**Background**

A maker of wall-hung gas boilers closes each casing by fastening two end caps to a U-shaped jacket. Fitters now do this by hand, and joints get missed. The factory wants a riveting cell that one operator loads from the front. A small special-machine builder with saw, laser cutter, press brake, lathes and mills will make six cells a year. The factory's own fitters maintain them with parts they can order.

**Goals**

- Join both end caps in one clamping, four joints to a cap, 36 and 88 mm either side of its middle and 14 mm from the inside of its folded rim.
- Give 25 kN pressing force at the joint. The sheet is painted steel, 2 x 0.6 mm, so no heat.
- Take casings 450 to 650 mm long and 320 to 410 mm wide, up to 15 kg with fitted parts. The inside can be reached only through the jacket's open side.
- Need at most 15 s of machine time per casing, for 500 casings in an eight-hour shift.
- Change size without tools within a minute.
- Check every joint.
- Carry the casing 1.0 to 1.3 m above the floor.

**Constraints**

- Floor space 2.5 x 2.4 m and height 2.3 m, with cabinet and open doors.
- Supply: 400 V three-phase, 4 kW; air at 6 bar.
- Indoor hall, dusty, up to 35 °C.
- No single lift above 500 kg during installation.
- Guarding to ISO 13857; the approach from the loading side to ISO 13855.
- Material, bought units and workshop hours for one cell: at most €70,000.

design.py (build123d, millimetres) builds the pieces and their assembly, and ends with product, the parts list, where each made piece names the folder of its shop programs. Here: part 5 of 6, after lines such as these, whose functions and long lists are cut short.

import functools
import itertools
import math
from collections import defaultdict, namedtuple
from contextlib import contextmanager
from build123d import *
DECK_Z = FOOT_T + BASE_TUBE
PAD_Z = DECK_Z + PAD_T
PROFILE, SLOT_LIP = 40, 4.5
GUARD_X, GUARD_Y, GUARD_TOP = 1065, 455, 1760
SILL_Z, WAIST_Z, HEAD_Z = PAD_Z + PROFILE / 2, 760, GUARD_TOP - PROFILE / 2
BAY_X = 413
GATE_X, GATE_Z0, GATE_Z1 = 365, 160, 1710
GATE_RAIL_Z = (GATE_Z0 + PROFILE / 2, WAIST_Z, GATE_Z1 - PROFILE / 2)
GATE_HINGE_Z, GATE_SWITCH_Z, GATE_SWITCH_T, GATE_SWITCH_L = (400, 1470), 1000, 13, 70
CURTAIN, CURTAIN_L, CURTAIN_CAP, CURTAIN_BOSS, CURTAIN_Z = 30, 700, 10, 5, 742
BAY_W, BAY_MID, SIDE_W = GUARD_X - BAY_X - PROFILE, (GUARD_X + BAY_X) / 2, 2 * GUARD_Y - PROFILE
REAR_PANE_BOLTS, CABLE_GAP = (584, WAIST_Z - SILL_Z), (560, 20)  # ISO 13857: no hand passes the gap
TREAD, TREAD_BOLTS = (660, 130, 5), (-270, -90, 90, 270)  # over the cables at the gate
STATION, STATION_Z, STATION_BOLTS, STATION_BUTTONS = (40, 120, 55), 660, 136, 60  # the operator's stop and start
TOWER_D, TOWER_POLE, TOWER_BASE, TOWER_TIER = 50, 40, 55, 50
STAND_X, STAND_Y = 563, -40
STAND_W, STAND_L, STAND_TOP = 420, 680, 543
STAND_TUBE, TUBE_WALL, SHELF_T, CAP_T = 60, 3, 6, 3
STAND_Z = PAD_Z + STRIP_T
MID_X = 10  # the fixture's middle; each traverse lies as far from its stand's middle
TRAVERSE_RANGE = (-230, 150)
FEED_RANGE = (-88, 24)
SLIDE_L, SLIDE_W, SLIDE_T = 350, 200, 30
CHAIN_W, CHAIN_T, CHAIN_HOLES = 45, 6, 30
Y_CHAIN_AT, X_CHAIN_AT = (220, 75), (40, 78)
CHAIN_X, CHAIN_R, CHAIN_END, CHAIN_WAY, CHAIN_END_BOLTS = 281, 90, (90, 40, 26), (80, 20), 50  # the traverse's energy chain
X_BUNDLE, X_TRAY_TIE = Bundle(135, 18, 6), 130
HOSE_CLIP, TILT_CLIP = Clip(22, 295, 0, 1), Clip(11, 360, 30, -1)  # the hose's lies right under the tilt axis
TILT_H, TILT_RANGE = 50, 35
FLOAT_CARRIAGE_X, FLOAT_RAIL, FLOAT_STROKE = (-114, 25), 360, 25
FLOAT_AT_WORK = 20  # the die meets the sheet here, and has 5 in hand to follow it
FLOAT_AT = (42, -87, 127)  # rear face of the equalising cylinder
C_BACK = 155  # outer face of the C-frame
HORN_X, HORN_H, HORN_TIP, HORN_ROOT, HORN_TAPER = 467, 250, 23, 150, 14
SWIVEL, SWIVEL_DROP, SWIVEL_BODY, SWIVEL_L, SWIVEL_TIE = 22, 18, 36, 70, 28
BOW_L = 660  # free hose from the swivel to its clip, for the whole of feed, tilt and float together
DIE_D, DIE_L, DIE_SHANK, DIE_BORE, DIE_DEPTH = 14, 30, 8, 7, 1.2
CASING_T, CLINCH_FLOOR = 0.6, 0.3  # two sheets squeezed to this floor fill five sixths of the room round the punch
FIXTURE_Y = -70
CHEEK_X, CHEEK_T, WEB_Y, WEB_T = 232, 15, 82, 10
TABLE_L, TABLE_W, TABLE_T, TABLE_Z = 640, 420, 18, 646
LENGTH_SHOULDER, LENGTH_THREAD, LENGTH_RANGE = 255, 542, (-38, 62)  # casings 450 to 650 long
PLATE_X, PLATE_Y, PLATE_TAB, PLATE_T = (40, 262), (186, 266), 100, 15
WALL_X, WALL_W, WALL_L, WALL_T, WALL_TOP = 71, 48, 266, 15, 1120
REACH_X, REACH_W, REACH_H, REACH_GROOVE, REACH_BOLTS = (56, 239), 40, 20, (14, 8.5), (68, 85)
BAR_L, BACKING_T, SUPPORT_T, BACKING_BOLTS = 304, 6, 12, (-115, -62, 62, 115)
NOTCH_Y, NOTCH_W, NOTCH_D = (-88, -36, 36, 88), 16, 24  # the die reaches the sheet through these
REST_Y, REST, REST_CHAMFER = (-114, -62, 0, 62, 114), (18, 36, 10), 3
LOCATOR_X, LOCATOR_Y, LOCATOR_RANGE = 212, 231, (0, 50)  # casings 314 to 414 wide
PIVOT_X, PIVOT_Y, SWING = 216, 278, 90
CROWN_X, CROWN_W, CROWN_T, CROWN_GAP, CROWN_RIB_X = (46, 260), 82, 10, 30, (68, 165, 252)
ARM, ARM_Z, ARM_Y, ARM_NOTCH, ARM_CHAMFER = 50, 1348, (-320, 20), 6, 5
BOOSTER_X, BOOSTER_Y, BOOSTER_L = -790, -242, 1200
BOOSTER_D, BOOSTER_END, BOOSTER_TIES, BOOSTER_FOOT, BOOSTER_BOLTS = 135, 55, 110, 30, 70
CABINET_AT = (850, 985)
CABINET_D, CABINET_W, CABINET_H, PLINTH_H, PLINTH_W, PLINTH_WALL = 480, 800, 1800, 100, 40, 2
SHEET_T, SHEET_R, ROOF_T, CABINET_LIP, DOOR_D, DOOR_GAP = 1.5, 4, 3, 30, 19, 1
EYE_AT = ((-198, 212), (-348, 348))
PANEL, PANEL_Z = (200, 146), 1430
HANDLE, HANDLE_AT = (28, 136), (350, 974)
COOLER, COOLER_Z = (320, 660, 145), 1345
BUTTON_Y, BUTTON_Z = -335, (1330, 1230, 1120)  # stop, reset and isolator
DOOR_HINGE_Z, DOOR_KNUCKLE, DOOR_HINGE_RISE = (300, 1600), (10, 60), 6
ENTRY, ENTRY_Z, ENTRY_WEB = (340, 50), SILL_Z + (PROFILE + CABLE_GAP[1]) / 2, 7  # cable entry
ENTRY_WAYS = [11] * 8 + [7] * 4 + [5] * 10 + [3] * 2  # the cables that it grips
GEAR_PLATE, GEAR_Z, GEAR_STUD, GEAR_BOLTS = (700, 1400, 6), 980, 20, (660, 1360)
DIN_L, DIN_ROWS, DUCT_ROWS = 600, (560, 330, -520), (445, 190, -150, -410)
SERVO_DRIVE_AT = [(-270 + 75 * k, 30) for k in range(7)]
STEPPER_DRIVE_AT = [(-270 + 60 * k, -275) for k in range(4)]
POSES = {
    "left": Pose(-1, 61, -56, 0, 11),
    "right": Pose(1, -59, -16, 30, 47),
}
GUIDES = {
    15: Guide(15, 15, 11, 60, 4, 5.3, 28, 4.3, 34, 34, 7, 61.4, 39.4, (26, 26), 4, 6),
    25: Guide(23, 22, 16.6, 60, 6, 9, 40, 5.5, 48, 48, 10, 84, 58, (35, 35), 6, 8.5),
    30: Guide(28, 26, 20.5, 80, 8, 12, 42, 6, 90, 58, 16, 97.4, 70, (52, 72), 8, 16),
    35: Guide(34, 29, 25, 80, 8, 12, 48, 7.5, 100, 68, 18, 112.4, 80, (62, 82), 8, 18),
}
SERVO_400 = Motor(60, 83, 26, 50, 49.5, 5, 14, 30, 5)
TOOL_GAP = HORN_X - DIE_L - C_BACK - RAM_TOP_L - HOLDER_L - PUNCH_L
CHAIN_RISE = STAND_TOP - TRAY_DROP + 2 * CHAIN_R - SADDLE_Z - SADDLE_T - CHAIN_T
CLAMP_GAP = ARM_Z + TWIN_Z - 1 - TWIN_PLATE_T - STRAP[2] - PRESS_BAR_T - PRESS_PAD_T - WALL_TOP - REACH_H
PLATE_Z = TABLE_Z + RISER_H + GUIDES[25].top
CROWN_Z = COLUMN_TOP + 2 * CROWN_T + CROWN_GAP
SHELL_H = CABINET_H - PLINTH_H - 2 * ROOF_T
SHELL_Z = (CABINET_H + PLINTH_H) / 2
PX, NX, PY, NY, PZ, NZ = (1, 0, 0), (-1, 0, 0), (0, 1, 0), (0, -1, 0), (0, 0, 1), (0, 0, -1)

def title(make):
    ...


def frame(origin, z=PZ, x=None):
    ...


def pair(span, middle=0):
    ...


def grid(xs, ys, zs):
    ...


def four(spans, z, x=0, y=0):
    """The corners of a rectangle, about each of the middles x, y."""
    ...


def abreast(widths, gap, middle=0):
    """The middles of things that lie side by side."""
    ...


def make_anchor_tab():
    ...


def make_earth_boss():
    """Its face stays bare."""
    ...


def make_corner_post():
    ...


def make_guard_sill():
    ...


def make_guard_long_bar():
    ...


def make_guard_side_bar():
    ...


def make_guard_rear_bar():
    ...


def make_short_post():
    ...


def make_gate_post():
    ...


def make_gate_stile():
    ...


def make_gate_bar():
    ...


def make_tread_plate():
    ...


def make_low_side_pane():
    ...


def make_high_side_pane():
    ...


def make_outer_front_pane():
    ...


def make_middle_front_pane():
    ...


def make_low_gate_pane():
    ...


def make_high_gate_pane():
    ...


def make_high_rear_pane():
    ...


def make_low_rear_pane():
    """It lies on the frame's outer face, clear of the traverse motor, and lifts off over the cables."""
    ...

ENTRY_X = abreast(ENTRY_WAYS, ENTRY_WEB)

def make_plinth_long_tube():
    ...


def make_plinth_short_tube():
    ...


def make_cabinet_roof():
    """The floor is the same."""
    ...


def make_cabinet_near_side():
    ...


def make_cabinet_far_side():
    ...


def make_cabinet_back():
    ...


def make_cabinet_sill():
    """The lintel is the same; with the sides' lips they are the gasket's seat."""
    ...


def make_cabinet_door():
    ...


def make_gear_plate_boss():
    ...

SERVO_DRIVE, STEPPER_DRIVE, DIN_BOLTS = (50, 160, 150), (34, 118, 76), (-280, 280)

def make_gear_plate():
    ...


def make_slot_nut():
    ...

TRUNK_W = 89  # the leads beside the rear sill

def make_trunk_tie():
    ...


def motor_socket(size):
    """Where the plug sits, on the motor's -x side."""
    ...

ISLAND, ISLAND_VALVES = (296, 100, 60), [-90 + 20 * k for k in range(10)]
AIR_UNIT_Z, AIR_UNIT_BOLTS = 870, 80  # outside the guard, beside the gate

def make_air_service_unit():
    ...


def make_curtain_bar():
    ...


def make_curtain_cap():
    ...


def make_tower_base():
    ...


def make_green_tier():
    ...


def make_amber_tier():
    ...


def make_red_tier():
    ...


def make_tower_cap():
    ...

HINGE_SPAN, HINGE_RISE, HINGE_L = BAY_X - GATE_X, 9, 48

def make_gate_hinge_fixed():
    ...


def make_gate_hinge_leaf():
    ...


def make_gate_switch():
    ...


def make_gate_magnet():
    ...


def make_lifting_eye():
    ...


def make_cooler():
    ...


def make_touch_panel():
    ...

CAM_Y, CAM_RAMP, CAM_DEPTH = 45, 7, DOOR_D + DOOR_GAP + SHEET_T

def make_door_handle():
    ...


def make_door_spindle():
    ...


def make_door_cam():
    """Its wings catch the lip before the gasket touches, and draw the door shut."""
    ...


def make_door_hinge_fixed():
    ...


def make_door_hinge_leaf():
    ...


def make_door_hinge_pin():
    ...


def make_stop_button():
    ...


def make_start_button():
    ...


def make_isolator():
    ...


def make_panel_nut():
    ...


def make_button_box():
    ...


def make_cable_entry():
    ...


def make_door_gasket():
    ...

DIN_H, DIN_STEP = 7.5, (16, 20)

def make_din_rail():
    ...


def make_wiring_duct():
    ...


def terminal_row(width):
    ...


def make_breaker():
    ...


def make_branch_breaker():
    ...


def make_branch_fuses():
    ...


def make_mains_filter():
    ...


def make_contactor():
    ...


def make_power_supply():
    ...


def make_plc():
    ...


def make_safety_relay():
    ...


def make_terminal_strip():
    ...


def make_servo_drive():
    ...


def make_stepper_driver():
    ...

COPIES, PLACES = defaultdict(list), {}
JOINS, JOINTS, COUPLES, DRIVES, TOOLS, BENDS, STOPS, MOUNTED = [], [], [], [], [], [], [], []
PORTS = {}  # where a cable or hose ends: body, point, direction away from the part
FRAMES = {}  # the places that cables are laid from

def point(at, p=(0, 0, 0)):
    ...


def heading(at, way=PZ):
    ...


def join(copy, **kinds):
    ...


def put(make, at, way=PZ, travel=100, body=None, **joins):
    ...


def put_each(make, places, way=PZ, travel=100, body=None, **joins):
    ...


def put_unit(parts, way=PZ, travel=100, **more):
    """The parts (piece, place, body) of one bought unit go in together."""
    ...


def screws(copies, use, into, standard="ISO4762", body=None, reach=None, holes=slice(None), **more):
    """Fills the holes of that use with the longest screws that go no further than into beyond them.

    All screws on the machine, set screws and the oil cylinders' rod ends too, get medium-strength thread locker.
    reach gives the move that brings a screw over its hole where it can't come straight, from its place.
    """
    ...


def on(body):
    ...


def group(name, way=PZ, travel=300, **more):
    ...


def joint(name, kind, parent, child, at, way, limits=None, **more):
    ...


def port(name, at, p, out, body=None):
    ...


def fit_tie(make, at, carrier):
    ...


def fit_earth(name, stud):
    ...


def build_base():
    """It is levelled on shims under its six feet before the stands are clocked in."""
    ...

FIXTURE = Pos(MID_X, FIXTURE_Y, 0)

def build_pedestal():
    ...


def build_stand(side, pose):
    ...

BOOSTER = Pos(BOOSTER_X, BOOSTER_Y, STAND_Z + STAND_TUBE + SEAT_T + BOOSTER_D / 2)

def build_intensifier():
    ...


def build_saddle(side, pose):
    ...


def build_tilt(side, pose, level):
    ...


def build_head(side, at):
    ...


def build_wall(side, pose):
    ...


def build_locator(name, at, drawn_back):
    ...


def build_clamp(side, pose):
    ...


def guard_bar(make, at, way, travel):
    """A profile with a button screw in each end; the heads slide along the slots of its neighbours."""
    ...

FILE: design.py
def slot_nuts(places, out, along=PZ, mouth=GUARD_TOP):
    """Nuts under points of a profile's face; they slide in from the slot's open end, the furthest first."""
    for reach, p in sorted((Vector(p).dot(Vector(along)), p) for p in places):
        put(make_slot_nut, frame(p, out, along) * Pos(0, 0, -SLOT_LIP), along, mouth + 20 - reach)


def glaze(make, x, y, rails, out=NY):
    """Panes go down the posts' slots to between the rails at those heights."""
    put_each(make, [frame(p, out) for p in grid(x, y, sum(rails) / 2)], travel=GUARD_TOP - rails[0])


def fit_button(make, at, wall):
    put(make, at, heading(at, NZ))
    put(make_panel_nut, at * Pos(0, 0, wall), heading(at), 60)


GUARD_FACE = GUARD_Y + PROFILE / 2
GATE_NUTS = {-1: [z for hinge in GATE_HINGE_Z for z in pair(28, hinge)], 1: pair(50, GATE_SWITCH_Z)}


def close_panel(y, top):
    guard_bar(make_guard_long_bar, frame((0, y, top), PX), PX, 2 * GUARD_X)
    put_each(make_corner_post, [Pos(x, y, (PAD_Z + GUARD_TOP) / 2) for x in pair(2 * GUARD_X)], travel=GUARD_TOP)


def build_guard_front():
    with group("front panel", NY):
        sill = guard_bar(make_guard_sill, frame((0, -GUARD_Y, SILL_Z), PX), PZ, 100)
        for s in (-1, 1):
            guard_bar(make_short_post, Pos(s * BAY_X, -GUARD_Y, (SILL_Z + WAIST_Z) / 2), (s, 0, 0), 700)
        slot_nuts(grid(BAY_X, -GUARD_FACE, pair(STATION_BOLTS, STATION_Z)), NY, mouth=WAIST_Z)
        glaze(make_middle_front_pane, 0, -GUARD_Y, (SILL_Z, WAIST_Z))
    screws(sill, "base", 14.5)
    glaze(make_outer_front_pane, pair(2 * BAY_MID), -GUARD_Y, (SILL_Z, WAIST_Z))
    close_panel(-GUARD_Y, WAIST_Z)
    station = frame((BAY_X, -GUARD_FACE, STATION_Z), NY)
    with group("operator's station", NY):
        case = put(make_button_box, station)
        for make, y in zip((make_start_button, make_stop_button), pair(STATION_BUTTONS)):
            fit_button(make, station * frame((0, y, STATION[2]), NZ), 3)
    screws(case, "post", 11, "ISO7380")
    port("station", station, (13, -STATION[1] / 2, 9), NY)


def build_guard_rear():
    with group("rear panel", PY):
        sill = guard_bar(make_guard_sill, frame((0, GUARD_Y, SILL_Z), PX), PZ, 100)
        slot_nuts(grid(TREAD_BOLTS, GUARD_Y, PAD_Z + PROFILE), PZ, PX, GUARD_X)
        for s in (-1, 1):
            guard_bar(make_gate_post, Pos(s * BAY_X, GUARD_Y, (SILL_Z + HEAD_Z) / 2), (s, 0, 0), 700)
            guard_bar(make_guard_rear_bar, frame((s * BAY_MID, GUARD_Y, WAIST_Z), PX), PZ, 1000)
            slot_nuts(grid(pair(REAR_PANE_BOLTS[0], s * BAY_MID), GUARD_FACE, (SILL_Z, WAIST_Z)), PY, (s, 0, 0), GUARD_X)
            slot_nuts(grid(s * BAY_X, GUARD_FACE, [*GATE_NUTS[s], *(pair(AIR_UNIT_BOLTS, AIR_UNIT_Z) if s > 0 else ())]), PY)
    screws(sill, "base", 14.5)
    glaze(make_high_rear_pane, pair(2 * BAY_MID), GUARD_Y, (WAIST_Z, HEAD_Z))
    close_panel(GUARD_Y, HEAD_Z)
    for x in pair(TREAD[0] + 12):
        fit_tie(make_trunk_tie, frame((x, GUARD_Y - PROFILE / 2, SILL_Z), PX, PZ), sill)
    screws(put(make_tread_plate, Pos(0, GUARD_Y, PAD_Z + PROFILE)), "sill", 11, "ISO7380")
    panes = put_each(make_low_rear_pane, [frame((x, GUARD_FACE, (SILL_Z + WAIST_Z) / 2), PY, NX) for x in pair(2 * BAY_MID)], PY)
    screws(panes, "profile", 11, "ISO7380")
    service = frame((BAY_X, GUARD_FACE, AIR_UNIT_Z), PY, NX)
    screws(put(make_air_service_unit, service, PY), "post", 11)
    for name, x in (("air inlet", -35), ("air branch", -140), ("air outlet", -170)):
        port(name, service, (x, -25, 40), NY)
    port("dump valve", service, (-190, 0, 20), NX)


def build_guard():
    """Clear panes close every bay but the loading side, which the light curtain watches."""
    face, gap = GUARD_FACE, (BAY_X + GATE_X) / 2
    build_guard_front()
    build_guard_rear()
    for z, upper, make_pane in ((SILL_Z, WAIST_Z, make_low_side_pane), (WAIST_Z, HEAD_Z, make_high_side_pane), (HEAD_Z, None, None)):
        for x in pair(2 * GUARD_X):
            guard_bar(make_guard_side_bar, frame((x, 0, z), NY), PZ, GUARD_TOP + PROFILE - z)
        if make_pane:
            glaze(make_pane, pair(2 * GUARD_X), 0, (z, upper), PX)

    with on("gate"), group("gate", PY):
        put_each(make_gate_stile, [Pos(x, GUARD_Y, (GATE_Z0 + GATE_Z1) / 2) for x in pair(2 * GATE_X)])
        for z, upper, make_pane in itertools.zip_longest(GATE_RAIL_Z, GATE_RAIL_Z[1:], (make_low_gate_pane, make_high_gate_pane)):
            guard_bar(make_gate_bar, frame((0, GUARD_Y, z), PX), PZ, GUARD_TOP - z)
            if make_pane:
                glaze(make_pane, 0, GUARD_Y, (z, upper))
        for s in (-1, 1):
            slot_nuts(grid(s * GATE_X, face, GATE_NUTS[s]), PY)
    for z in GATE_HINGE_Z:
        pin = Pos(-gap, face + HINGE_RISE, z)
        fixed, leaf = put_unit([(make_gate_hinge_fixed, pin, None), (make_gate_hinge_leaf, pin, "gate")], PY)
        screws(fixed, "profile", 11, "ISO7380")
        screws(leaf, "profile", 11, "ISO7380", body="gate")
    latch = Pos(gap, face, GATE_SWITCH_Z)
    switch, magnet = put(make_gate_switch, latch, PY), put(make_gate_magnet, latch, PY, body="gate")
    screws(switch, "profile", 11)
    screws(magnet, "profile", 11, body="gate")
    port("gate switch", latch, (12, GATE_SWITCH_T / 2, -GATE_SWITCH_L / 2), NZ)
    joint("gate", "hinge", "frame", "gate", pin, PZ, (0, 180), holds_by="hand")
    STOPS.append({"joint": "gate", "at": 0, "between": [magnet, switch]})

    for side, pose in POSES.items():
        at, top = Pos(pose.sign * GUARD_X, -face - CURTAIN / 2, CURTAIN_Z), CURTAIN_CAP + CURTAIN_L
        slot_nuts(grid(pose.sign * GUARD_X, -face, [CURTAIN_Z + CURTAIN_CAP / 2 + z for z in (0, top)]), NY)
        caps = [(make_curtain_cap, at * end, None) for end in (frame((0, 0, CURTAIN_CAP), NZ, NX), Pos(0, 0, top))]
        screws(put_unit([(make_curtain_bar, at, None), *caps], NY)[1:], "post", 11)
        port(f"{side} curtain", at, (0, 0, -CURTAIN_BOSS), NZ)
    pole = Pos(-GUARD_X, GUARD_Y, GUARD_TOP)
    tiers = (make_green_tier, make_amber_tier, make_red_tier, make_tower_cap)
    put_unit([(make_tower_base, pole, None), *[(make, pole * Pos(0, 0, TOWER_POLE + TOWER_BASE + k * TOWER_TIER), None) for k, make in enumerate(tiers)]])
    port("tower light", pole, (0, 13, TOWER_POLE), NZ)


CABINET = Pos(*CABINET_AT, 0)
GEAR = CABINET * frame((CABINET_D / 2 - 2 * SHEET_T - GEAR_STUD - GEAR_PLATE[2], 0, GEAR_Z), NX, NY)  # the gear plate's face
DIN_GEAR = (
    ((make_breaker, -230), (make_mains_filter, -140), (make_contactor, -60), (make_contactor, 0),
     (make_branch_breaker, 50), (make_power_supply, 110), (make_power_supply, 200)),
    ((make_plc, -120), (make_safety_relay, 50), (make_safety_relay, 110), (make_branch_fuses, 200)),
    ((make_terminal_strip, 0),),
)

def build_cabinet():
    x, y = CABINET_D / 2, CABINET_W / 2
    door_at = CABINET * frame((-x - DOOR_GAP - DOOR_D, 0, SHELL_Z), PX)
    pins = [CABINET * Pos(DOOR_KNUCKLE[0] / 2 - x, -y - DOOR_HINGE_RISE, z) for z in DOOR_HINGE_Z]
    with group("cabinet", travel=500):
        longs = put_each(make_plinth_long_tube, [CABINET * frame((p, 0, PLINTH_H / 2), NY) for p in pair(CABINET_D - PLINTH_W)])
        shorts = put_each(make_plinth_short_tube, [CABINET * frame((0, p, PLINTH_H / 2), PX) for p in pair(CABINET_W - PLINTH_W)], travel=120, weld=longs)
        MOUNTED.extend(longs)
        for s, bar in zip((-1, 1), longs):
            MOUNTED.extend(put_each(make_anchor_tab, [CABINET * Pos(s * x, p, 0) * Rot(0, 0, -90 * s) for p in pair(CABINET_W - 200)], (s, 0, 0), weld=bar))
        floor = put(make_cabinet_roof, CABINET * Pos(0, 0, PLINTH_H), weld=longs + shorts)
        near = put(make_cabinet_near_side, CABINET * frame((0, -y, SHELL_Z), PY, NX), NY, weld=floor)
        far = put(make_cabinet_far_side, CABINET * frame((0, y, SHELL_Z), NY), PY, weld=floor)
        back = put(make_cabinet_back, CABINET * frame((x - SHEET_T, 0, SHELL_Z), NX, NY), travel=CABINET_H, weld=[near, far])
        plate_at = GEAR * Pos(0, 0, -GEAR_PLATE[2])
        put_each(make_gear_plate_boss, [plate_at * Pos(p) for p in four(GEAR_BOLTS, -GEAR_STUD)], NX, 500, weld=back)
        roof = put(make_cabinet_roof, CABINET * Pos(0, 0, CABINET_H - ROOF_T), weld=[near, far, back])
        for z, sheet in zip(pair(SHELL_H - CABINET_LIP, SHELL_Z), (floor, roof)):
            put(make_cabinet_sill, CABINET * frame((-x, 0, z), PX), NX, weld=sheet)
        stud = put(make_earth_boss, CABINET * Pos(-x / 2, -y / 2, PLINTH_H + ROOF_T), weld=floor)
        put_each(make_lifting_eye, [CABINET * Pos(p) for p in grid(*EYE_AT, CABINET_H)], weld=roof)
        hinges = put_each(make_door_hinge_fixed, pins, NY, weld=near)
        fit_earth("shell earth", stud)
        port("cooler", PLACES[put(make_cooler, CABINET * frame((0, y, COOLER_Z), PY, NX), PY)], (0, 180, 20), NZ)
        screws(far, "cooler", 11, reach=lambda p: (-600, -300, 0))
        put(make_cable_entry, CABINET * frame((0, -y, ENTRY_Z), NY), NY)
        screws(near, "entry", 11, "ISO7380", reach=lambda p: (-600, 400, 300))
        with group("gear plate", NX, 600):
            gear = put(make_gear_plate, plate_at)
            rails = put_each(make_din_rail, [GEAR * Pos(0, row, 0) for row in DIN_ROWS], NX)
            screws(rails, "plate", 7, "ISO7380")
            for rail, row, modules in zip(rails, DIN_ROWS, DIN_GEAR):
                for make, along in modules:
                    put(make, GEAR * Pos(along, row, DIN_H), NX, 12, snap=rail)
            ducts = put_each(make_wiring_duct, [GEAR * Pos(0, row, 0) for row in DUCT_ROWS], NX)
            drives = put_each(make_servo_drive, [GEAR * Pos(*p, 0) for p in SERVO_DRIVE_AT], NX)
            drivers = put_each(make_stepper_driver, [GEAR * Pos(*p, 0) for p in STEPPER_DRIVE_AT], NX, 200)
            screws(ducts + drives + drivers, "plate", 7, "ISO7380")
        screws(gear, "cabinet", 14)
        with on("door"), group("door", NY, path=[[0, -15, 0], [-300, 0, 0]]):
            door = put(make_cabinet_door, door_at)
            put_each(make_door_hinge_leaf, pins, NY, weld=door)
            fit_earth("door earth", put(make_earth_boss, door_at * Pos(BUTTON_Y + 100, DOOR_HINGE_Z[0] + 150 - SHELL_Z, SHEET_T) * Rot(0, 0, -90), PX, weld=door))
            put(make_door_gasket, door_at * Pos(0, 0, SHEET_T), PX, glue=door)
            put(make_touch_panel, door_at * Pos(0, PANEL_Z - SHELL_Z, 0), NX, snap=door)
            lock = door_at * Pos(HANDLE_AT[0], HANDLE_AT[1] - SHELL_Z, 0)
            handle, cam = put_unit([(make_door_handle, lock, None), (make_door_spindle, lock * Pos(0, CAM_Y, 0), "door cam")], NX)
            screws(put(make_door_cam, lock * Pos(0, CAM_Y, 0), PX, body="door cam"), "spindle", 7, body="door cam")
            join(handle, snap=door)
            for make, z in zip((make_stop_button, make_start_button, make_isolator), BUTTON_Z):
                at = door_at * Pos(BUTTON_Y, z - SHELL_Z, 0)
                fit_button(make, at, SHEET_T)
                port(title(make).lower(), at, (0, 0, 45), PZ)
            for end, shift in (("in", -6), ("out", 6)):
                port(f"isolator {end}", at, (shift, 0, 45), PZ)
            port("touch panel", door_at, (-60, PANEL_Z - SHELL_Z, 34), PZ)
        for pin, hinge in zip(pins, hinges):
            put(make_door_hinge_pin, pin, press=hinge)
    joint("door", "hinge", "frame", "door", pin, PZ, (0, 90), holds_by="hand", after={"door cam": 90})
    joint("door cam", "hinge", "door", "door cam", lock * Pos(0, CAM_Y, 0), NZ, holds_by=[handle, cam])  # the lock limits it to a quarter turn


def build_machine():
    build_base()
    for side, pose in POSES.items():
        build_stand(side, pose)
    build_intensifier()
    build_pedestal()
    for side, pose in POSES.items():
        with on(f"{side} fixture"):
            for end, s, drawn_back in (("front", -1, 0), ("rear", 1, pose.rear_locator)):
                at = FIXTURE * Pos(pose.sign * LOCATOR_X, s * LOCATOR_Y, PLATE_Z + PLATE_T) * Rot(0, 0, 90 * s)
                build_locator(f"{side} {end} locator", at, drawn_back)
        build_head(side, build_tilt(side, pose, build_saddle(side, pose)))
        with on(f"{side} fixture"):
            build_wall(side, pose)
            build_clamp(side, pose)
    build_guard()
    build_cabinet()


def copies(name):
    return [at * shape for at, shape in COPIES[name]]


# ======================================================================== Cables and hoses

Lead = namedtuple("Lead", "d finish")
Corner = namedtuple("Corner", "body at radius way", defaults=[0, None])  # with a way, a point that a free bow sweeps through
MAINS_CORD, SERVO_CABLE, STEPPER_CABLE = Lead(11, "grey rubber"), Lead(11, "grey rubber"), Lead(7, "grey rubber")
CONTROL_CABLE, SENSOR_CABLE, PANEL_WIRE = Lead(5, "grey rubber"), Lead(3, "grey rubber"), Lead(4, "black rubber")
EARTH_WIRE = Lead(5, "#a4c01c plastic")
OIL_HOSE, AIR_HOSE = Lead(16, "dark grey rubber"), Lead(12, "#b4bad6 plastic")  # 10 and 8 mm bores; their plain fittings are left off
HEAD_TUBE, AIR_TUBE = Lead(6, "#b4bad6 plastic"), Lead(4, "#b4bad6 plastic")
BEND = 3.3  # radius of a bend that lies still, in diameters
ARCH_R = 95  # the tilt cable's free arch, which may flex to 85; the oil hose (EN 857 1SC, DN 10, 180 bar) keeps the chain's radius
BOW_CROWN = (10, 50)  # degrees from the swivel's line: where the bow's crown lies, and how the hose heads there
SENSOR_RISE = 5  # the sensor cable lies in the groove between hose and air tube
TRUNK_Y, TRUNK_LAYER = GUARD_Y - PROFILE / 2 - TRUNK_W, SERVO_CABLE.d + 1  # the lanes along the rear sill
FLOAT_LEADS = (HEAD_TUBE, SENSOR_CABLE, HEAD_TUBE)
CHAIN_LEADS = (SERVO_CABLE, *FLOAT_LEADS, HEAD_TUBE, SENSOR_CABLE, OIL_HOSE, SERVO_CABLE)  # side by side, with dividers between
HOSE_Y, HOSE_Z, STAND_BACK = 200, STAND_Z + STAND_TUBE + 7, STAND_Y + STAND_L / 2
CABLES, LANES, TERMINALS, FREE_WAYS = [], [], [], list(zip(ENTRY_WAYS, ENTRY_X))


def via(body, at, *corners, radius=0):
    return [Corner(body, Vector(point(at, p)), radius) for p in corners]


def fixed(*corners, radius=0):
    return via("frame", Pos(), *corners, radius=radius)


def plug(name, straight, radius=0):
    """The end of a cable, and its first corner."""
    body, at, out = PORTS[name]
    return [Corner(body, Vector(at) + Vector(out) * length, radius) for length in (0, straight)]


def lay(lead, corners):
    """Runs a cable through corners and rounds each of them; it flexes where the body changes, and all along a free bow."""
    ways = [(b.at - a.at).normalized() for a, b in zip(corners, corners[1:])]
    through = [(*corners[0][:2], corners[0].way or ways[0])]
    for (body, p, radius, way), before, after in zip(corners[1:], ways, ways[1:]):
        if way:
            through.append((body, p, way if way.dot(before + after) > 0 else -way))
            continue
        reach = max(max(radius, BEND * lead.d) * math.tan(math.radians(before.get_angle(after)) / 2), 1)
        if (p - before * reach - through[-1][1]).length > 0.1:
            through.append((body, p - before * reach, before))
        through.append((body, p + after * reach, after))
    through.append((*corners[-1][:2], ways[-1]))
    CABLES.append({**lead._asdict(), "through": [[body, [round(v, 2) for v in p], [round(v, 4) for v in way]] for body, p, way in through]})


def trunk(lead, corners, x):
    """Goes on from the last corner into a free lane, and along it to x; at the gate it comes in under the tread plate."""
    layer, across = divmod(sum(LANES), TRUNK_W - SERVO_CABLE.d)
    LANES.append(lead.d + 1)
    last, y, z = corners[-1].at, TRUNK_Y + across + lead.d / 2, PAD_Z + layer * TRUNK_LAYER + lead.d / 2
    knee = Vector(last.X, last.Y, z) if abs(last.X) < BAY_X else Vector(last.X, y, last.Z)
    room = (knee - last).length > 2 * BEND * lead.d
    return corners + fixed(*([knee] if room else []), (last.X, y, z), (x, y, z))


def entry_way(lead):
    """The x of a free grommet of the lead's size."""
    way = next(way for way in FREE_WAYS if way[0] == lead.d)
    FREE_WAYS.remove(way)
    return CABINET_AT[0] + way[1]


def to_cabinet(lead, corners, socket):
    """By the trunk, under the rear pane and through the entry plate, to a socket on the gear plate."""
    x, end = entry_way(lead), Vector(point(GEAR, socket))
    if corners[-1].at.X < BAY_X:
        corners = trunk(lead, corners, x - 120)
    lay(lead, corners + fixed(*grid(x, (corners[-1].at.Y, end.Y), ENTRY_Z), (x, end.Y, end.Z), end))


def terminal(make, k, side, copy=0):
    """Terminal k in the upper (side = 1) or lower row of a module on a top-hat rail."""
    row, along = [(row, along) for row, modules in zip(DIN_ROWS, DIN_GEAR) for module, along in modules if module is make][copy]
    size = make().bounding_box().max
    return (along + terminal_row(2 * size.X)[k], row + side * (size.Y - DIN_STEP[0] / 2), DIN_H + size.Z - DIN_STEP[1] - 3)


def drive_plug(size, place, side):
    return (place[0], place[1] + side * size[1] / 4, size[2] + 10)


def to_strip(name, corners, lead=CONTROL_CABLE):
    to_cabinet(lead, corners, terminal(make_terminal_strip, len(TERMINALS), -1))
    TERMINALS.append(name)


def to_servo(k, corners):
    to_cabinet(SERVO_CABLE, corners, drive_plug(SERVO_DRIVE, SERVO_DRIVE_AT[k], -1))


def valve_port(k, second, side):
    """On the upper (side = 1) or lower face of the valve island."""
    return via("frame", FRAMES["island"], *[(ISLAND_VALVES[k] + 6 * second, side * (ISLAND[1] / 2 + out), 12) for out in (0, 40)])


def wire(a, b, lead=PANEL_WIRE):
    """From terminal to terminal through the wiring ducts."""
    depth, ends = 8 + 4 * (len(CABLES) % 5), []
    for u, v, w in (a, b):
        duct, over = min(DUCT_ROWS, key=lambda row: abs(row - v)), max(w + 20, 55)
        ends.append([(u, v, w), (u, v, over), (u, duct, over), (u, duct, depth)])
    rows = [end[-1][1] for end in ends]
    riser = grid(DIN_L / 2 + 20 + 5 * (len(CABLES) % 4), rows, depth) if rows[0] != rows[1] else []
    lay(lead, via("frame", GEAR, *ends[0], *riser, *reversed(ends[1])))


def swept_length(start, end):
    """The length of a lead that sweeps freely from one point to the next."""
    handle = 0.35 * (end.at - start.at).length
    return Bezier(start.at, start.at + start.way * handle, end.at - end.way * handle, end.at).length


def hose_bow(side, rear):
    """The slack loop behind the tilt motor. It is held at the swivel and at the clip only; its crown hangs free, and swings with the tilt."""
    body, at, out = PORTS[f"{side} oil"]
    swivel = Corner(body, Vector(at), way=Vector(out))
    clip = Corner(f"{side} saddle", Vector(point(FRAMES[f"{side} hose clip"], ((HOSE_CLIP.d - OIL_HOSE.d) / 2, 0, 0))), way=Vector(NY))
    toward, way = [Vector(out).rotate(Axis.X, -angle) for angle in BOW_CROWN]
    reach, aside = BOW_L / 3, Vector((clip.at - swivel.at).X / 3, 0, 0)
    for _ in range(6):  # the crown stands as far out as the hose's length lets it
        bow = [swivel, Corner(f"{side} cradle", swivel.at + aside + toward * reach, way=way), clip]
        reach += (BOW_L - sum(map(swept_length, bow, bow[1:]))) / 2
    return bow


def wire_head(n, side, pose):
    saddle, slide, cradle, front, rear = f"{side} saddle", f"{side} slide", f"{side} cradle", -pose.sign, pose.sign
    top, level, tilted = FRAMES[saddle], FRAMES[slide], FRAMES[cradle]
    upper, arm = CHAIN_T + CHAIN_RISE + CHAIN_END[2] / 2, CHAIN_T - TILT_H
    y_loop = Y_CHAIN_AT[1] + 30 + CHAIN_R + (pose.traverse - TRAVERSE_RANGE[0]) / 2
    x_loop = X_CHAIN_AT[0] - 60 - (pose.feed - FEED_RANGE[0]) / 2
    feed_x, *float_xs, air_x, sensor_x, oil_x, tilt_x = abreast([lead.d for lead in CHAIN_LEADS], 2, CHAIN_X)
    ys = [front * y for y in abreast([lead.d for lead in FLOAT_LEADS], 0.5, X_BUNDLE.middle)]
    bow = hose_bow(side, rear)

    def chain(x, behind=20):
        """Rolls in the energy chain between the saddle's arm and the tray; it ends behind the stand."""
        loop = via(saddle, top, *grid(x, front * y_loop, (upper, upper - 2 * CHAIN_R)), radius=CHAIN_R)
        return loop + fixed((loop[-1].at.X, STAND_BACK + behind, loop[-1].at.Z))

    def feed_loop(k, *rise):
        """From the tilt axis down to the slide's arm, through a rolling loop to its tray, and round into the chain."""
        r, over = FLOAT_LEADS[k].d / 2, 18 + 5 * k
        on_slide = via(slide, level, *rise, (rise[-1][0], ys[k], arm + r))
        on_slide += via(slide, level, *grid(x_loop, ys[k], (arm + r, r - TILT_H - SLIDE_T - GUIDES[25].top)), radius=36)
        corners = (X_TRAY_TIE + 15, ys[k], r), *grid(Y_CHAIN_AT[0] - 2, (ys[k], front * 40), over), *grid(float_xs[k], front * 40, (over, upper))
        return on_slide + via(saddle, top, *corners) + chain(float_xs[k])

    def on_hose(lead, lead_in, rise=0):
        """Through the tie on the swivel, and along the hose to its clip; the spiral wrap round the three is left off"""
        beside = [
            corner._replace(at=corner.at + Vector(front * (width + lead.d) / 2, 0, 0) + Vector(PX).cross(corner.way) * rise)
            for corner, width in zip(bow, (SWIVEL, OIL_HOSE.d, OIL_HOSE.d))
        ]
        return [Corner(beside[0].body, beside[0].at - beside[0].way * lead_in), *beside]

    def from_clip(corners, x):
        """Goes on from a clip to its lane in the chain's end."""
        return corners + [Corner(saddle, corners[-1].at - Vector(0, 20, 0))] + via(saddle, top, (x, front * 40, upper))

    def to_island(lead, corners, k, second=0):
        lay(lead, trunk(lead, valve_port(k, second, -1), corners[-1].at.X) + corners[::-1])

    to_servo(1 + 3 * n, plug(f"{side} traverse motor", 50))
    to_servo(2 + 3 * n, plug(f"{side} feed motor", 40) + via(saddle, top, (feed_x, rear * (40 - motor_socket(SERVO_400)[0]), upper)) + chain(feed_x))
    motor = Vector(PORTS[f"{side} tilt motor"][1])  # its cable arches free inside the hose's bow, and leans with the feed
    arch = [Corner(slide, motor + Vector(0, y, z) * ARCH_R, way=Vector(way)) for y, z, way in ((0, 0, PZ), (1, 1, PY), (2, 0, NZ))]
    arch.append(Corner(saddle, FRAMES[f"{side} tilt cable clip"].position, way=Vector(NY)))
    to_servo(3 + 3 * n, from_clip(arch, tilt_x) + chain(tilt_x))

    oil, outlet = from_clip(bow, oil_x) + chain(oil_x, 50), plug(f"{side} oil outlet", 70)
    oil += fixed(*grid((oil[-1].at.X, outlet[0].at.X), HOSE_Y, HOSE_Z + 14)) + outlet[::-1]
    lay(OIL_HOSE, [corner._replace(radius=CHAIN_R) for corner in oil])
    back = plug(f"{side} return air", 40) + on_hose(HEAD_TUBE, SWIVEL_L)
    to_island(HEAD_TUBE, from_clip(back, air_x) + chain(air_x), 4 + n)
    sensor = plug(f"{side} stroke sensor", 16) + on_hose(SENSOR_CABLE, SWIVEL_L - 16, SENSOR_RISE)
    to_island(SENSOR_CABLE, from_clip(sensor, sensor_x) + chain(sensor_x), 8 + n)
    for k, (end, socket) in enumerate({"out": (6 + n, 0), "switches": (8 + n, 1), "in": (6 + n, 1)}.items()):  # these cross the tilt near its axis
        x, z = 195 + 5 * k, 90 + 5 * k
        on_cradle = via(cradle, tilted, (x, FLOAT_AT[1] - 55 - 5 * k, FLOAT_AT[2]), (x, 0, z), (x + 40, 0, z))
        to_island(FLOAT_LEADS[k], plug(f"{side} float {end}", 22 + 5 * k) + on_cradle + feed_loop(k, *grid(x + 40, (0, front * 60), 45), (x - 40, ys[k], 45)), *socket)


def wire_fixture(n, side, pose):
    half, behind = f"{side} fixture", PIVOT_Y + CROWN_W / 2 + 5

    def at(*corners, body=half):
        return via(body, FIXTURE, *[(pose.sign * x, y, z) for x, y, z in corners])

    def hanging(x, y=TABLE_W / 2 + 20):
        """Hangs in a slack curve behind the table."""
        return at((x, y, TABLE_Z - 100)) + at((x / 2 + 40, y + 100 - (y - TABLE_W / 2 - 20), 380), body="frame")

    def over_plate(x, y):
        return at(*grid(x, (y, TABLE_W / 2 + 20), PLATE_Z + PLATE_T + 4)) + hanging(x)

    for k, end in enumerate(("front", "rear")):
        name, x = f"{side} {end} locator", WALL_X + 40 + 14 * k
        motor = plug(f"{name} motor", 30)
        y, onward = motor[-1].at.Y - FIXTURE_Y, hanging if k else over_plate
        to_cabinet(STEPPER_CABLE, motor + at((x, y, motor[-1].at.Z)) + onward(x, y), drive_plug(STEPPER_DRIVE, STEPPER_DRIVE_AT[2 * n + k], -1))
    sensor = plug(f"{side} part sensor", 20)
    to_strip(f"{side} part sensor", sensor + at((WALL_X + 30, 0, sensor[0].at.Z)) + over_plate(WALL_X + 30, 0), SENSOR_CABLE)

    for k, (use, end) in enumerate(itertools.product(("swing", "clamp"), ("out", "switches", "in"))):
        x, shift = WALL_X + 15 - 6 * k, 6 * (k % 3)
        lead, valve = (SENSOR_CABLE, valve_port(8 + n, k // 3, 1)) if end == "switches" else (AIR_TUBE, valve_port(2 * (1 - n) + k // 3, end == "in", 1))
        rising = valve + fixed((valve[-1].at.X, FIXTURE_Y + 200, valve[-1].at.Z)) + at((x, behind, 560))
        tip = plug(f"{side} {use} {end}", 22 + shift)[::-1]
        if use == "swing":
            on_top = at(*grid((x, abs(tip[0].at.X - MID_X)), behind + 8, tip[0].at.Z + shift))
        else:  # a loop over the pivot
            on_top = at((x, behind, CROWN_Z + 5 + shift), *grid(PIVOT_X - shift, behind, (CROWN_Z + 5 + shift, ARM_Z + ARM + 30)))
            along = (PIVOT_X - shift, PIVOT_Y - 30, ARM_Z + ARM + 30), *grid(PIVOT_X - shift, (PIVOT_Y - 80, 160), ARM_Z + ARM + 2)
            on_top += at(*along, (abs(tip[0].at.X - MID_X), 110, ARM_Z + ARM + 4), body=f"{side} arm")
        lay(lead, rising + on_top + tip)


def dropped(corners, z):
    """Goes straight down from the last corner."""
    return corners + fixed((corners[-1].at.X, corners[-1].at.Y, z))


def down_to(name, z):
    return plug(name, PORTS[name][1][2] - z)


def wire_services():
    outside = GUARD_FACE + 11
    to_strip("dump valve", dropped(plug("dump valve", 30), 400))
    gate = plug("gate switch", 20)
    to_strip("gate switch", dropped(gate + fixed((BAY_X + 25, GUARD_FACE + 8, gate[-1].at.Z)), 400))
    to_strip("tower light", plug("tower light", 10) + fixed(*grid(-GUARD_X, outside, (GUARD_TOP + 5, ENTRY_Z)), (70 - GUARD_X, outside, ENTRY_Z)))
    to_cabinet(EARTH_WIRE, plug("base earth", 20), terminal(make_terminal_strip, 23, -1))
    for name, x in (("left curtain", -320), ("right curtain", 312), ("station", 324)):  # under the front sill and across the deck
        start = down_to(name, DECK_Z + 3)
        to_strip(name, start + fixed(*grid(x, (start[-1].at.Y, STAND_BACK), DECK_Z + 3)))
    length = plug("length motor", 45)
    to_servo(0, length + fixed(*grid(MID_X + CHEEK_X + 60, (FIXTURE_Y, HOSE_Y + 45), length[-1].at.Z)))
    to_strip("valve island", plug("valve island", 30))
    to_strip("intensifier", dropped(plug("intensifier", 60), HOSE_Z + 30))
    safety = dropped(plug("safety valves", 30), HOSE_Z + 30)
    to_strip("safety valves", safety + fixed((safety[-1].at.X, STAND_BACK + 5, HOSE_Z + 30)))
    lay(SENSOR_CABLE, plug("outlet feed", 20) + plug("outlet valves", 20)[::-1])
    lay(SENSOR_CABLE, plug("oil pressure switch", 14) + via("frame", BOOSTER, (BOOSTER_L + 35, -57, BOOSTER_D / 2 + 36)) + plug("switch input", 20)[::-1])

    inlet, branch, outlet = down_to("air inlet", AIR_HOSE.d / 2), down_to("air branch", ENTRY_Z), down_to("air outlet", ENTRY_Z)
    island, booster = down_to("island supply", ENTRY_Z), plug("intensifier air", 75)
    lay(AIR_HOSE, inlet + fixed(inlet[-1].at + Vector(0, 300, 0)))
    lay(AIR_HOSE, branch + fixed(*grid((branch[0].at.X, island[0].at.X), STAND_BACK + 25, ENTRY_Z)) + island[::-1])
    outlet += fixed(*grid((outlet[0].at.X, 325), STAND_BACK + 10, ENTRY_Z), (325, HOSE_Y, HOSE_Z), *grid(-STAND_X - 120, (HOSE_Y, 0), HOSE_Z))
    lay(AIR_HOSE, outlet + booster[::-1])


def wire_cabinet():
    strip = functools.partial(terminal, make_terminal_strip)
    x, end = entry_way(MAINS_CORD), Vector(point(GEAR, strip(26, -1)))
    y = CABINET_AT[1] - CABINET_W / 2 - 60
    lay(MAINS_CORD, fixed(*grid((x + 200, x), y, MAINS_CORD.d / 2), *grid(x, (y, end.Y), ENTRY_Z), (x, end.Y, end.Z), end))
    door = (
        ("isolator in", MAINS_CORD, strip(26, 1)), ("isolator out", MAINS_CORD, terminal(make_breaker, 0, 1)),
        ("stop button", CONTROL_CABLE, terminal(make_safety_relay, 0, -1)), ("start button", CONTROL_CABLE, terminal(make_safety_relay, 1, -1)),
        ("touch panel", CONTROL_CABLE, terminal(make_plc, 12, -1)), ("door earth", EARTH_WIRE, strip(25, -1)),
    )
    for k, (name, lead, socket) in enumerate(door):  # the door's loom hangs in a loop by the hinges
        start, end = plug(name, 40 + 6 * k), Vector(point(GEAR, socket))
        x, y = CABINET_AT[0] - 60 + 14 * k, CABINET_AT[1] - CABINET_W / 2 + 40
        lay(lead, start + via("door", Pos(), (start[-1].at.X, start[-1].at.Y, 330)) + fixed(*grid(x, y, (330, end.Z)), (x, end.Y, end.Z), end))
    start, end = plug("cooler", 60), Vector(point(GEAR, terminal(make_branch_breaker, 0, 1)))
    lay(CONTROL_CABLE, start + fixed(*grid(start[-1].at.X, (start[-1].at.Y, end.Y), end.Z), end))
    start, end = plug("shell earth", 200), Vector(point(GEAR, strip(24, -1)))
    lay(EARTH_WIRE, start + fixed((start[-1].at.X, end.Y, end.Z), end))

    servos = [drive_plug(SERVO_DRIVE, place, 1) for place in SERVO_DRIVE_AT]
    steppers = [drive_plug(STEPPER_DRIVE, place, 1) for place in STEPPER_DRIVE_AT]
    logic, motors = [terminal(make_power_supply, 2, -1, copy) for copy in (0, 1)]
    wire(terminal(make_breaker, 0, -1), terminal(make_mains_filter, 0, -1))
    for load in (terminal(make_contactor, 0, -1), terminal(make_branch_breaker, 0, -1)):
        wire(terminal(make_mains_filter, 2, -1), load)
    wire(terminal(make_branch_breaker, 1, -1), terminal(make_power_supply, 0, -1))
    wire(terminal(make_contactor, 1, -1, 1), terminal(make_power_supply, 0, -1, 1))
    wire(terminal(make_contactor, 1, -1), terminal(make_contactor, 0, -1, 1))
    for chain in ([terminal(make_contactor, 1, -1, 1), *servos[::-1], terminal(make_plc, 1, -1)], [motors, *steppers[::-1], terminal(make_plc, 2, -1)]):
        for a, b in zip(chain, chain[1:]):  # supply and bus are looped from drive to drive
            wire(a, b)
    wire(logic, terminal(make_branch_fuses, 0, 1))
    stop_relay, curtain_relay = [functools.partial(terminal, make_safety_relay, copy=copy) for copy in (0, 1)]
    for k, branch in enumerate((terminal(make_plc, 0, 1), stop_relay(0, 1), strip(20, 1), servos[0])):
        wire(terminal(make_branch_fuses, k, -1), branch)
    for load in (terminal(make_contactor, 1, -1), terminal(make_contactor, 1, -1, 1), curtain_relay(0, 1)):
        wire(stop_relay(1, 1), load)
    for load in (servos[-1], steppers[-1], terminal(make_plc, 8, -1)):
        wire(curtain_relay(1, -1), load)
    field = (
        (stop_relay(0, -1), ("station", "gate switch", "dump valve")),
        (curtain_relay(0, -1), ("left curtain", "right curtain", "station", "safety valves", "valve island")),
        (terminal(make_plc, 4, -1), ("left part sensor", "right part sensor", "valve island", "intensifier", "tower light")),
    )
    for module, names in field:
        for name in names:
            wire(module, strip(TERMINALS.index(name), 1))


def lay_cables():
    wire_services()
    for n, (side, pose) in enumerate(POSES.items()):
        wire_fixture(n, side, pose)
        wire_head(n, side, pose)
    wire_cabinet()
    return CABLES


# ======================================================================== One cycle

def both(**moves):
    """The same move on both sides, or a pair (left, right)."""
    return {
        f"{side} {name.replace('_', ' ')}": to[k] if isinstance(to, tuple) else to
        for name, to in moves.items() for k, side in enumerate(POSES)
    }


def locators(drawn_back):
    return both(front_locator=drawn_back, rear_locator=tuple(drawn_back - pose.rear_locator for pose in POSES.values()))


def to_notch(k):
    return tuple(FIXTURE_Y + NOTCH_Y[k] - pose.traverse for pose in POSES.values())


def interlocked(joints):
    """The horns reach into the fixture, so the controller frees an axis's whole range only from a safe pose of the others.

    With a casing on, a head keeps between the outer notches, and tilts forward to pass under the reach bar.
    """
    def but(safe, name):
        return {other: value for other, value in safe.items() if other != name and value}

    first, ducked, withdrawn = {}, {"length": LENGTH_RANGE[0]}, {"length": LENGTH_RANGE[0], **locators(LOCATOR_RANGE[1])}
    for k, (side, pose) in enumerate(POSES.items()):
        out = {"feed": FEED_RANGE[1] - pose.feed, "float": FLOAT_STROKE, "traverse": FIXTURE_Y - pose.traverse, "tilt": -pose.tilt}
        low = {"feed": -pose.feed, "tilt": 0 if pose.tilt else -TILT_RANGE}  # a tilted horn passes under the support bar
        at_work = {"traverse": to_notch(3)[k], "tilt": -pose.tilt, "feed": DIE_FEED[k] - CASING, "float": FLOAT_AT_WORK}
        out, low, at_work = [{f"{side} {axis}": value for axis, value in safe.items()} for safe in (out, low, at_work)]
        withdrawn.update(out)
        ducked.update(low)
        first.update({f"{side} feed": ducked, f"{side} clamp": {f"{side} swing": SWING}, f"{side} traverse": withdrawn, f"{side} tilt": withdrawn})
        first.update({f"{side} {axis}": at_work for axis in ("float", "stroke", "rear locator")})
    first = {name: but(safe, name) for name, safe in {**first, "length": ducked}.items()}
    return [{**j, "after": first[j["name"]]} if first.get(j["name"]) else j for j in joints]


def to_die(x):
    """The feeds that bring the dies' faces to x from the fixture's middle, with the floats back."""
    return tuple(x - (STAND_X + C_BACK - HORN_X + DIE_L) - pose.feed for pose in POSES.values())


CASING = 10  # the casing is 2 x 10 longer than the fixture as drawn
DIE_FEED, DIE_CLEAR = to_die(REACH_X[1] + BACKING_T + REST[0] + CASING - FLOAT_AT_WORK), to_die(REACH_X[1] + CASING - 4)
READY, CLINCH = TOOL_GAP - 45, TOOL_GAP + DIE_DEPTH - CLINCH_FLOOR  # the pressure switch ends the stroke at 25 kN, the stroke sensor proves the floor
CLINCHING = [(both(float=FLOAT_AT_WORK, feed=DIE_FEED), 0.3), (both(stroke=CLINCH), 0.4), (both(stroke=READY), 0.3), (both(float=0, feed=DIE_CLEAR), 0.3)]
CYCLE = [
    ({"length": CASING, **both(swing=SWING, feed=DIE_CLEAR), **locators(47)}, 1.2),
    (both(traverse=to_notch(3), tilt=(0, -30)), 0.5),
    ({**both(swing=0), **locators(0)}, 1.2),
    (both(clamp=CLAMP_GAP - CASING_T, stroke=READY), 0.3),
    *CLINCHING,
    (both(traverse=to_notch(2)), 0.3),
    *CLINCHING,
    ({**both(clamp=0, stroke=0, traverse=(-120, 0), tilt=(22, -8)), **locators(20)}, 0.5),
]
SHOW = [{"move": move, "seconds": seconds} for move, seconds in CYCLE]


if __name__ == "__main__":
    build_machine()
    assembly = Compound(children=[
        *copies("Base side tube"),  # Base side tube
        *copies("Base end tube"),  # Base end tube
        *copies("Base cross tube"),  # Base cross tube
        *copies("Pedestal bearer"),  # Pedestal bearer
        *copies("Deck plate"),  # Deck plate
        *copies("Base foot"),  # Base foot
        *copies("Anchor tab"),  # Anchor tab
        *copies("Earth boss"),  # Earth boss
        *copies("Front pad"),  # Front pad
        *copies("Rear pad"),  # Rear pad
        *copies("Pedestal pad"),  # Pedestal pad
        *copies("Stand leg"),  # Stand leg
        *copies("Leg cap"),  # Leg cap
        *copies("Stand long tube"),  # Stand long tube
        *copies("Stand tray tube"),  # Stand tray tube
        *copies("Stand short tube"),  # Stand short tube
        *copies("Stand shelf"),  # Stand shelf
        *copies("Foot strip"),  # Foot strip
        *copies("Rail beam"),  # Rail beam
        *copies("Stop block"),  # Stop block
        *copies("Support pad"),  # Support pad
        *copies("Support packer"),  # Support packer
        *copies("Motor pad"),  # Motor pad
        *copies("Intensifier seat"),  # Intensifier seat
        *copies("Traverse motor bracket"),  # Traverse motor bracket
        *copies("Traverse tray"),  # Traverse tray
        *copies("Saddle"),  # Saddle
        *copies("Feed tray"),  # Feed tray
        *copies("Traverse cable arm"),  # Traverse cable arm
        *copies("Chain riser"),  # Chain riser
        *copies("Clip arm"),  # Clip arm
        *copies("Feed cable arm"),  # Feed cable arm
        *copies("Feed motor bracket"),  # Feed motor bracket
        *copies("Traverse nut housing"),  # Traverse nut housing
        *copies("Feed nut housing"),  # Feed nut housing
        *copies("Length nut housing"),  # Length nut housing
        *copies("Feed slide"),  # Feed slide
        *copies("Feed stop"),  # Feed stop
        *copies("Outer pillow block"),  # Outer pillow block
        *copies("Inner pillow block"),  # Inner pillow block
        *copies("Cradle lug"),  # Cradle lug
        *copies("Drive trunnion"),  # Drive trunnion
        *copies("Idle trunnion"),  # Idle trunnion
        *copies("Cradle"),  # Cradle
        *copies("Float bracket"),  # Float bracket
        *copies("Float lug"),  # Float lug
        *copies("C frame"),  # C frame
        *copies("Cylinder plate"),  # Cylinder plate
        *copies("Ram block"),  # Ram block
        *copies("Rod end"),  # Rod end
        *copies("Ram shim"),  # Ram shim
        *copies("Punch holder"),  # Punch holder
        *copies("Punch"),  # Punch
        *copies("Die"),  # Die
        *copies("Pedestal shoe"),  # Pedestal shoe
        *copies("Pedestal cheek"),  # Pedestal cheek
        *copies("Pedestal web"),  # Pedestal web
        *copies("Table"),  # Table
        *copies("Rail riser"),  # Rail riser
        *copies("Motor hanger"),  # Motor hanger
        *copies("Length belt cover"),  # Length belt cover
        *copies("Fixture plate"),  # Fixture plate
        *copies("Wall foot"),  # Wall foot
        *copies("Wall web"),  # Wall web
        *copies("Wall rib"),  # Wall rib
        *copies("Wall shelf"),  # Wall shelf
        *copies("Wall cap"),  # Wall cap
        *copies("Wall pad"),  # Wall pad
        *copies("Wall top"),  # Wall top
        *copies("Reach bar"),  # Reach bar
        *copies("Backing plate"),  # Backing plate
        *copies("Left support bar"),  # Left support bar
        *copies("Right support bar"),  # Right support bar
        *copies("Rest block"),  # Rest block
        *copies("End block"),  # End block
        *copies("Locator foot"),  # Locator foot
        *copies("Locator column"),  # Locator column
        *copies("Locator bed"),  # Locator bed
        *copies("Locator end plate"),  # Locator end plate
        *copies("Locator block"),  # Locator block
        *copies("Locator base"),  # Locator base
        *copies("Locator upright"),  # Locator upright
        *copies("Locator gusset"),  # Locator gusset
        *copies("Locator pad"),  # Locator pad
        *copies("Belt guard"),  # Belt guard
        *copies("Column flange"),  # Column flange
        *copies("Column stub"),  # Column stub
        *copies("Clamp column"),  # Clamp column
        *copies("Column gusset"),  # Column gusset
        *copies("Lower crown plate"),  # Lower crown plate
        *copies("Upper crown plate"),  # Upper crown plate
        *copies("Crown rib"),  # Crown rib
        *copies("Crown web"),  # Crown web
        *copies("Pivot housing"),  # Pivot housing
        *copies("Pivot shaft"),  # Pivot shaft
        *copies("Right clamp arm"),  # Right clamp arm
        *copies("Left clamp arm"),  # Left clamp arm
        *copies("Cylinder adapter"),  # Cylinder adapter
        *copies("Slotted strap"),  # Slotted strap
        *copies("Strap stop"),  # Strap stop
        *copies("Pressure bar"),  # Pressure bar
        *copies("Pressure pad"),  # Pressure pad
        *copies("Corner post"),  # Corner post
        *copies("Guard sill"),  # Guard sill
        *copies("Guard long bar"),  # Guard long bar
        *copies("Guard side bar"),  # Guard side bar
        *copies("Guard rear bar"),  # Guard rear bar
        *copies("Short post"),  # Short post
        *copies("Gate post"),  # Gate post
        *copies("Gate stile"),  # Gate stile
        *copies("Gate bar"),  # Gate bar
        *copies("Tread plate"),  # Tread plate
        *copies("Low side pane"),  # Low side pane
        *copies("High side pane"),  # High side pane
        *copies("Outer front pane"),  # Outer front pane
        *copies("Middle front pane"),  # Middle front pane
        *copies("Low gate pane"),  # Low gate pane
        *copies("High gate pane"),  # High gate pane
        *copies("High rear pane"),  # High rear pane
        *copies("Low rear pane"),  # Low rear pane
        *copies("Plinth long tube"),  # Plinth long tube
        *copies("Plinth short tube"),  # Plinth short tube
        *copies("Cabinet roof"),  # Cabinet roof
        *copies("Cabinet near side"),  # Cabinet near side
        *copies("Cabinet far side"),  # Cabinet far side
        *copies("Cabinet back"),  # Cabinet back
        *copies("Cabinet sill"),  # Cabinet sill
        *copies("Cabinet door"),  # Cabinet door
        *copies("Gear plate boss"),  # Gear plate boss
        *copies("Gear plate"),  # Gear plate
        *copies("Dowel"),  # Dowel
        *copies("Long dowel"),  # Long dowel
        *copies("Base dowel"),  # Base dowel
        *copies("Cross pin"),  # Cross pin
        *copies("Parallel key"),  # Parallel key
        *copies("Slot nut"),  # Slot nut
        *copies("Pad sleeve"),  # Pad sleeve

        *copies("Stop washer"),  # Stop washer
        *copies("Pot magnet"),  # Pot magnet
        *copies("Chain end"),  # Chain end
        *copies("Hose clip"),  # Hose clip
        *copies("Tilt cable clip"),  # Tilt cable clip
        *copies("Flange nut 4"),  # Flange nut 4
        *copies("Flange nut 5"),  # Flange nut 5
        *copies("Switch nut"),  # Switch nut
        *copies("Ring terminal"),  # Ring terminal
        *copies("Feed arm tie"),  # Feed arm tie
        *copies("Feed tray tie"),  # Feed tray tie
        *copies("Swivel tie"),  # Swivel tie
        *copies("Column tie"),  # Column tie
        *copies("Trunk tie"),  # Trunk tie
        *copies("Lock nut 25"),  # Lock nut 25
        *copies("Lock nut 15"),  # Lock nut 15
        *copies("Lock nut 12"),  # Lock nut 12
        *copies("Lock nut 10"),  # Lock nut 10
        *copies("Bearing 6008 outer"),  # Bearing 6008 outer
        *copies("Bearing 6008 inner"),  # Bearing 6008 inner
        *copies("Bearing 6204 outer"),  # Bearing 6204 outer
        *copies("Bearing 6204 inner"),  # Bearing 6204 inner
        *copies("Bearing 6005 outer"),  # Bearing 6005 outer
        *copies("Bearing 6005 inner"),  # Bearing 6005 inner
        *copies("Long rail"),  # Long rail
        *copies("Feed rail"),  # Feed rail
        *copies("Carriage 25"),  # Carriage 25
        *copies("Float rail"),  # Float rail
        *copies("Carriage 35"),  # Carriage 35
        *copies("Ram rail"),  # Ram rail
        *copies("Carriage 30"),  # Carriage 30
        *copies("Locator rail"),  # Locator rail
        *copies("Carriage 15"),  # Carriage 15
        *copies("Traverse ball screw"),  # Traverse ball screw
        *copies("Traverse ball nut"),  # Traverse ball nut
        *copies("Feed ball screw"),  # Feed ball screw
        *copies("Feed ball nut"),  # Feed ball nut
        *copies("Length ball screw"),  # Length ball screw
        *copies("Length ball nut"),  # Length ball nut
        *copies("Locator ball screw"),  # Locator ball screw
        *copies("Locator ball nut"),  # Locator ball nut
        *copies("Bk15 housing"),  # Bk15 housing
        *copies("Bk15 race"),  # Bk15 race
        *copies("Bf15 housing"),  # Bf15 housing
        *copies("Bf15 race"),  # Bf15 race
        *copies("Bk12 housing"),  # Bk12 housing
        *copies("Bk12 race"),  # Bk12 race
        *copies("Bf12 housing"),  # Bf12 housing
        *copies("Bf12 race"),  # Bf12 race
        *copies("Fk10 housing"),  # Fk10 housing
        *copies("Fk10 race"),  # Fk10 race
        *copies("Buffer"),  # Buffer
        *copies("Front buffer"),  # Front buffer
        *copies("Rear buffer"),  # Rear buffer
        *copies("Stripper"),  # Stripper
        *copies("Traverse coupling"),  # Traverse coupling
        *copies("Feed coupling"),  # Feed coupling
        *copies("Pulley 8"),  # Pulley 8
        *copies("Pulley 10"),  # Pulley 10
        *copies("Pulley 14"),  # Pulley 14
        *copies("Locator belt"),  # Locator belt
        *copies("Length belt"),  # Length belt
        *copies("Traverse motor"),  # Traverse motor
        *copies("Traverse rotor"),  # Traverse rotor
        *copies("Feed motor"),  # Feed motor
        *copies("Feed rotor"),  # Feed rotor
        *copies("Tilt motor"),  # Tilt motor
        *copies("Tilt rotor"),  # Tilt rotor
        *copies("Stepper motor"),  # Stepper motor
        *copies("Stepper rotor"),  # Stepper rotor
        *copies("Reducer housing"),  # Reducer housing
        *copies("Reducer output"),  # Reducer output
        *copies("Reducer input"),  # Reducer input
        *copies("Oil cylinder head"),  # Oil cylinder head
        *copies("Oil cylinder barrel"),  # Oil cylinder barrel
        *copies("Oil cylinder cap"),  # Oil cylinder cap
        *copies("Oil cylinder rod"),  # Oil cylinder rod
        *copies("Oil swivel"),  # Oil swivel
        *copies("Float cylinder"),  # Float cylinder
        *copies("Float cylinder rod"),  # Float cylinder rod
        *copies("Rotary actuator"),  # Rotary actuator
        *copies("Rotary pinion"),  # Rotary pinion
        *copies("Clamp cylinder"),  # Clamp cylinder
        *copies("Clamp cylinder rods"),  # Clamp cylinder rods
        *copies("Intensifier"),  # Intensifier
        *copies("Intensifier control"),  # Intensifier control
        *copies("Intensifier inlet"),  # Intensifier inlet
        *copies("Intensifier outlet"),  # Intensifier outlet
        *copies("Oil pressure switch"),  # Oil pressure switch
        *copies("Valve island"),  # Valve island
        *copies("Air service unit"),  # Air service unit
        *copies("Proximity switch"),  # Proximity switch
        *copies("Curtain bar"),  # Curtain bar
        *copies("Curtain cap"),  # Curtain cap
        *copies("Tower base"),  # Tower base
        *copies("Green tier"),  # Green tier
        *copies("Amber tier"),  # Amber tier
        *copies("Red tier"),  # Red tier
        *copies("Tower cap"),  # Tower cap
        *copies("Gate hinge fixed"),  # Gate hinge fixed
        *copies("Gate hinge leaf"),  # Gate hinge leaf
        *copies("Gate switch"),  # Gate switch
        *copies("Gate magnet"),  # Gate magnet
        *copies("Lifting eye"),  # Lifting eye
        *copies("Cooler"),  # Cooler
        *copies("Touch panel"),  # Touch panel
        *copies("Door handle"),  # Door handle
        *copies("Door spindle"),  # Door spindle
        *copies("Door cam"),  # Door cam
        *copies("Door hinge fixed"),  # Door hinge fixed
        *copies("Door hinge leaf"),  # Door hinge leaf
        *copies("Door hinge pin"),  # Door hinge pin
        *copies("Stop button"),  # Stop button
        *copies("Start button"),  # Start button
        *copies("Isolator"),  # Isolator
        *copies("Panel nut"),  # Panel nut
        *copies("Button box"),  # Button box
        *copies("Cable entry"),  # Cable entry
        *copies("Door gasket"),  # Door gasket
        *copies("Din rail"),  # Din rail
        *copies("Wiring duct"),  # Wiring duct
        *copies("Breaker"),  # Breaker
        *copies("Branch breaker"),  # Branch breaker
        *copies("Branch fuses"),  # Branch fuses
        *copies("Mains filter"),  # Mains filter
        *copies("Contactor"),  # Contactor
        *copies("Power supply"),  # Power supply
        *copies("Plc"),  # Plc
        *copies("Safety relay"),  # Safety relay
        *copies("Terminal strip"),  # Terminal strip
        *copies("Servo drive"),  # Servo drive
        *copies("Stepper driver"),  # Stepper driver
        *copies("Button screw M4x8"),  # Button screw M4x8
        *copies("Button screw M4x10"),  # Button screw M4x10
        *copies("Button screw M4x12"),  # Button screw M4x12
        *copies("Button screw M5x6"),  # Button screw M5x6
        *copies("Button screw M5x10"),  # Button screw M5x10
        *copies("Button screw M5x12"),  # Button screw M5x12
        *copies("Button screw M5x14"),  # Button screw M5x14
        *copies("Button screw M5x16"),  # Button screw M5x16
        *copies("Button screw M6x16"),  # Button screw M6x16
        *copies("Button screw M8x20"),  # Button screw M8x20
        *copies("Cap screw M4x8"),  # Cap screw M4x8
        *copies("Cap screw M4x12"),  # Cap screw M4x12
        *copies("Cap screw M4x16"),  # Cap screw M4x16
        *copies("Cap screw M4x20"),  # Cap screw M4x20
        *copies("Cap screw M4x25"),  # Cap screw M4x25
        *copies("Cap screw M5x12"),  # Cap screw M5x12
        *copies("Cap screw M5x14"),  # Cap screw M5x14
        *copies("Cap screw M5x16"),  # Cap screw M5x16
        *copies("Cap screw M5x20"),  # Cap screw M5x20
        *copies("Cap screw M5x25"),  # Cap screw M5x25
        *copies("Cap screw M5x35"),  # Cap screw M5x35
        *copies("Cap screw M5x40"),  # Cap screw M5x40
        *copies("Cap screw M5x50"),  # Cap screw M5x50
        *copies("Cap screw M6x10"),  # Cap screw M6x10
        *copies("Cap screw M6x12"),  # Cap screw M6x12
        *copies("Cap screw M6x14"),  # Cap screw M6x14
        *copies("Cap screw M6x16"),  # Cap screw M6x16
        *copies("Cap screw M6x20"),  # Cap screw M6x20
        *copies("Cap screw M6x25"),  # Cap screw M6x25
        *copies("Cap screw M6x30"),  # Cap screw M6x30
        *copies("Cap screw M6x35"),  # Cap screw M6x35
        *copies("Cap screw M6x40"),  # Cap screw M6x40
        *copies("Cap screw M6x45"),  # Cap screw M6x45
        *copies("Cap screw M6x50"),  # Cap screw M6x50
        *copies("Cap screw M8x20"),  # Cap screw M8x20
        *copies("Cap screw M8x25"),  # Cap screw M8x25
        *copies("Cap screw M8x30"),  # Cap screw M8x30
        *copies("Cap screw M8x35"),  # Cap screw M8x35
        *copies("Cap screw M8x45"),  # Cap screw M8x45
        *copies("Cap screw M8x60"),  # Cap screw M8x60
        *copies("Cap screw M8x80"),  # Cap screw M8x80
        *copies("Cap screw M10x25"),  # Cap screw M10x25
        *copies("Cap screw M10x35"),  # Cap screw M10x35
        *copies("Cap screw M10x40"),  # Cap screw M10x40
        *copies("Set screw M5x6"),  # Set screw M5x6
        *copies("Set screw M5x8"),  # Set screw M5x8
        *copies("Set screw M5x10"),  # Set screw M5x10
        *copies("Set screw M6x10"),  # Set screw M6x10
        *copies("Set screw M8x12"),  # Set screw M8x12
    ])

    product = {
        "name": "Riveting cell for wall-boiler casings",
        "yearly": 6,
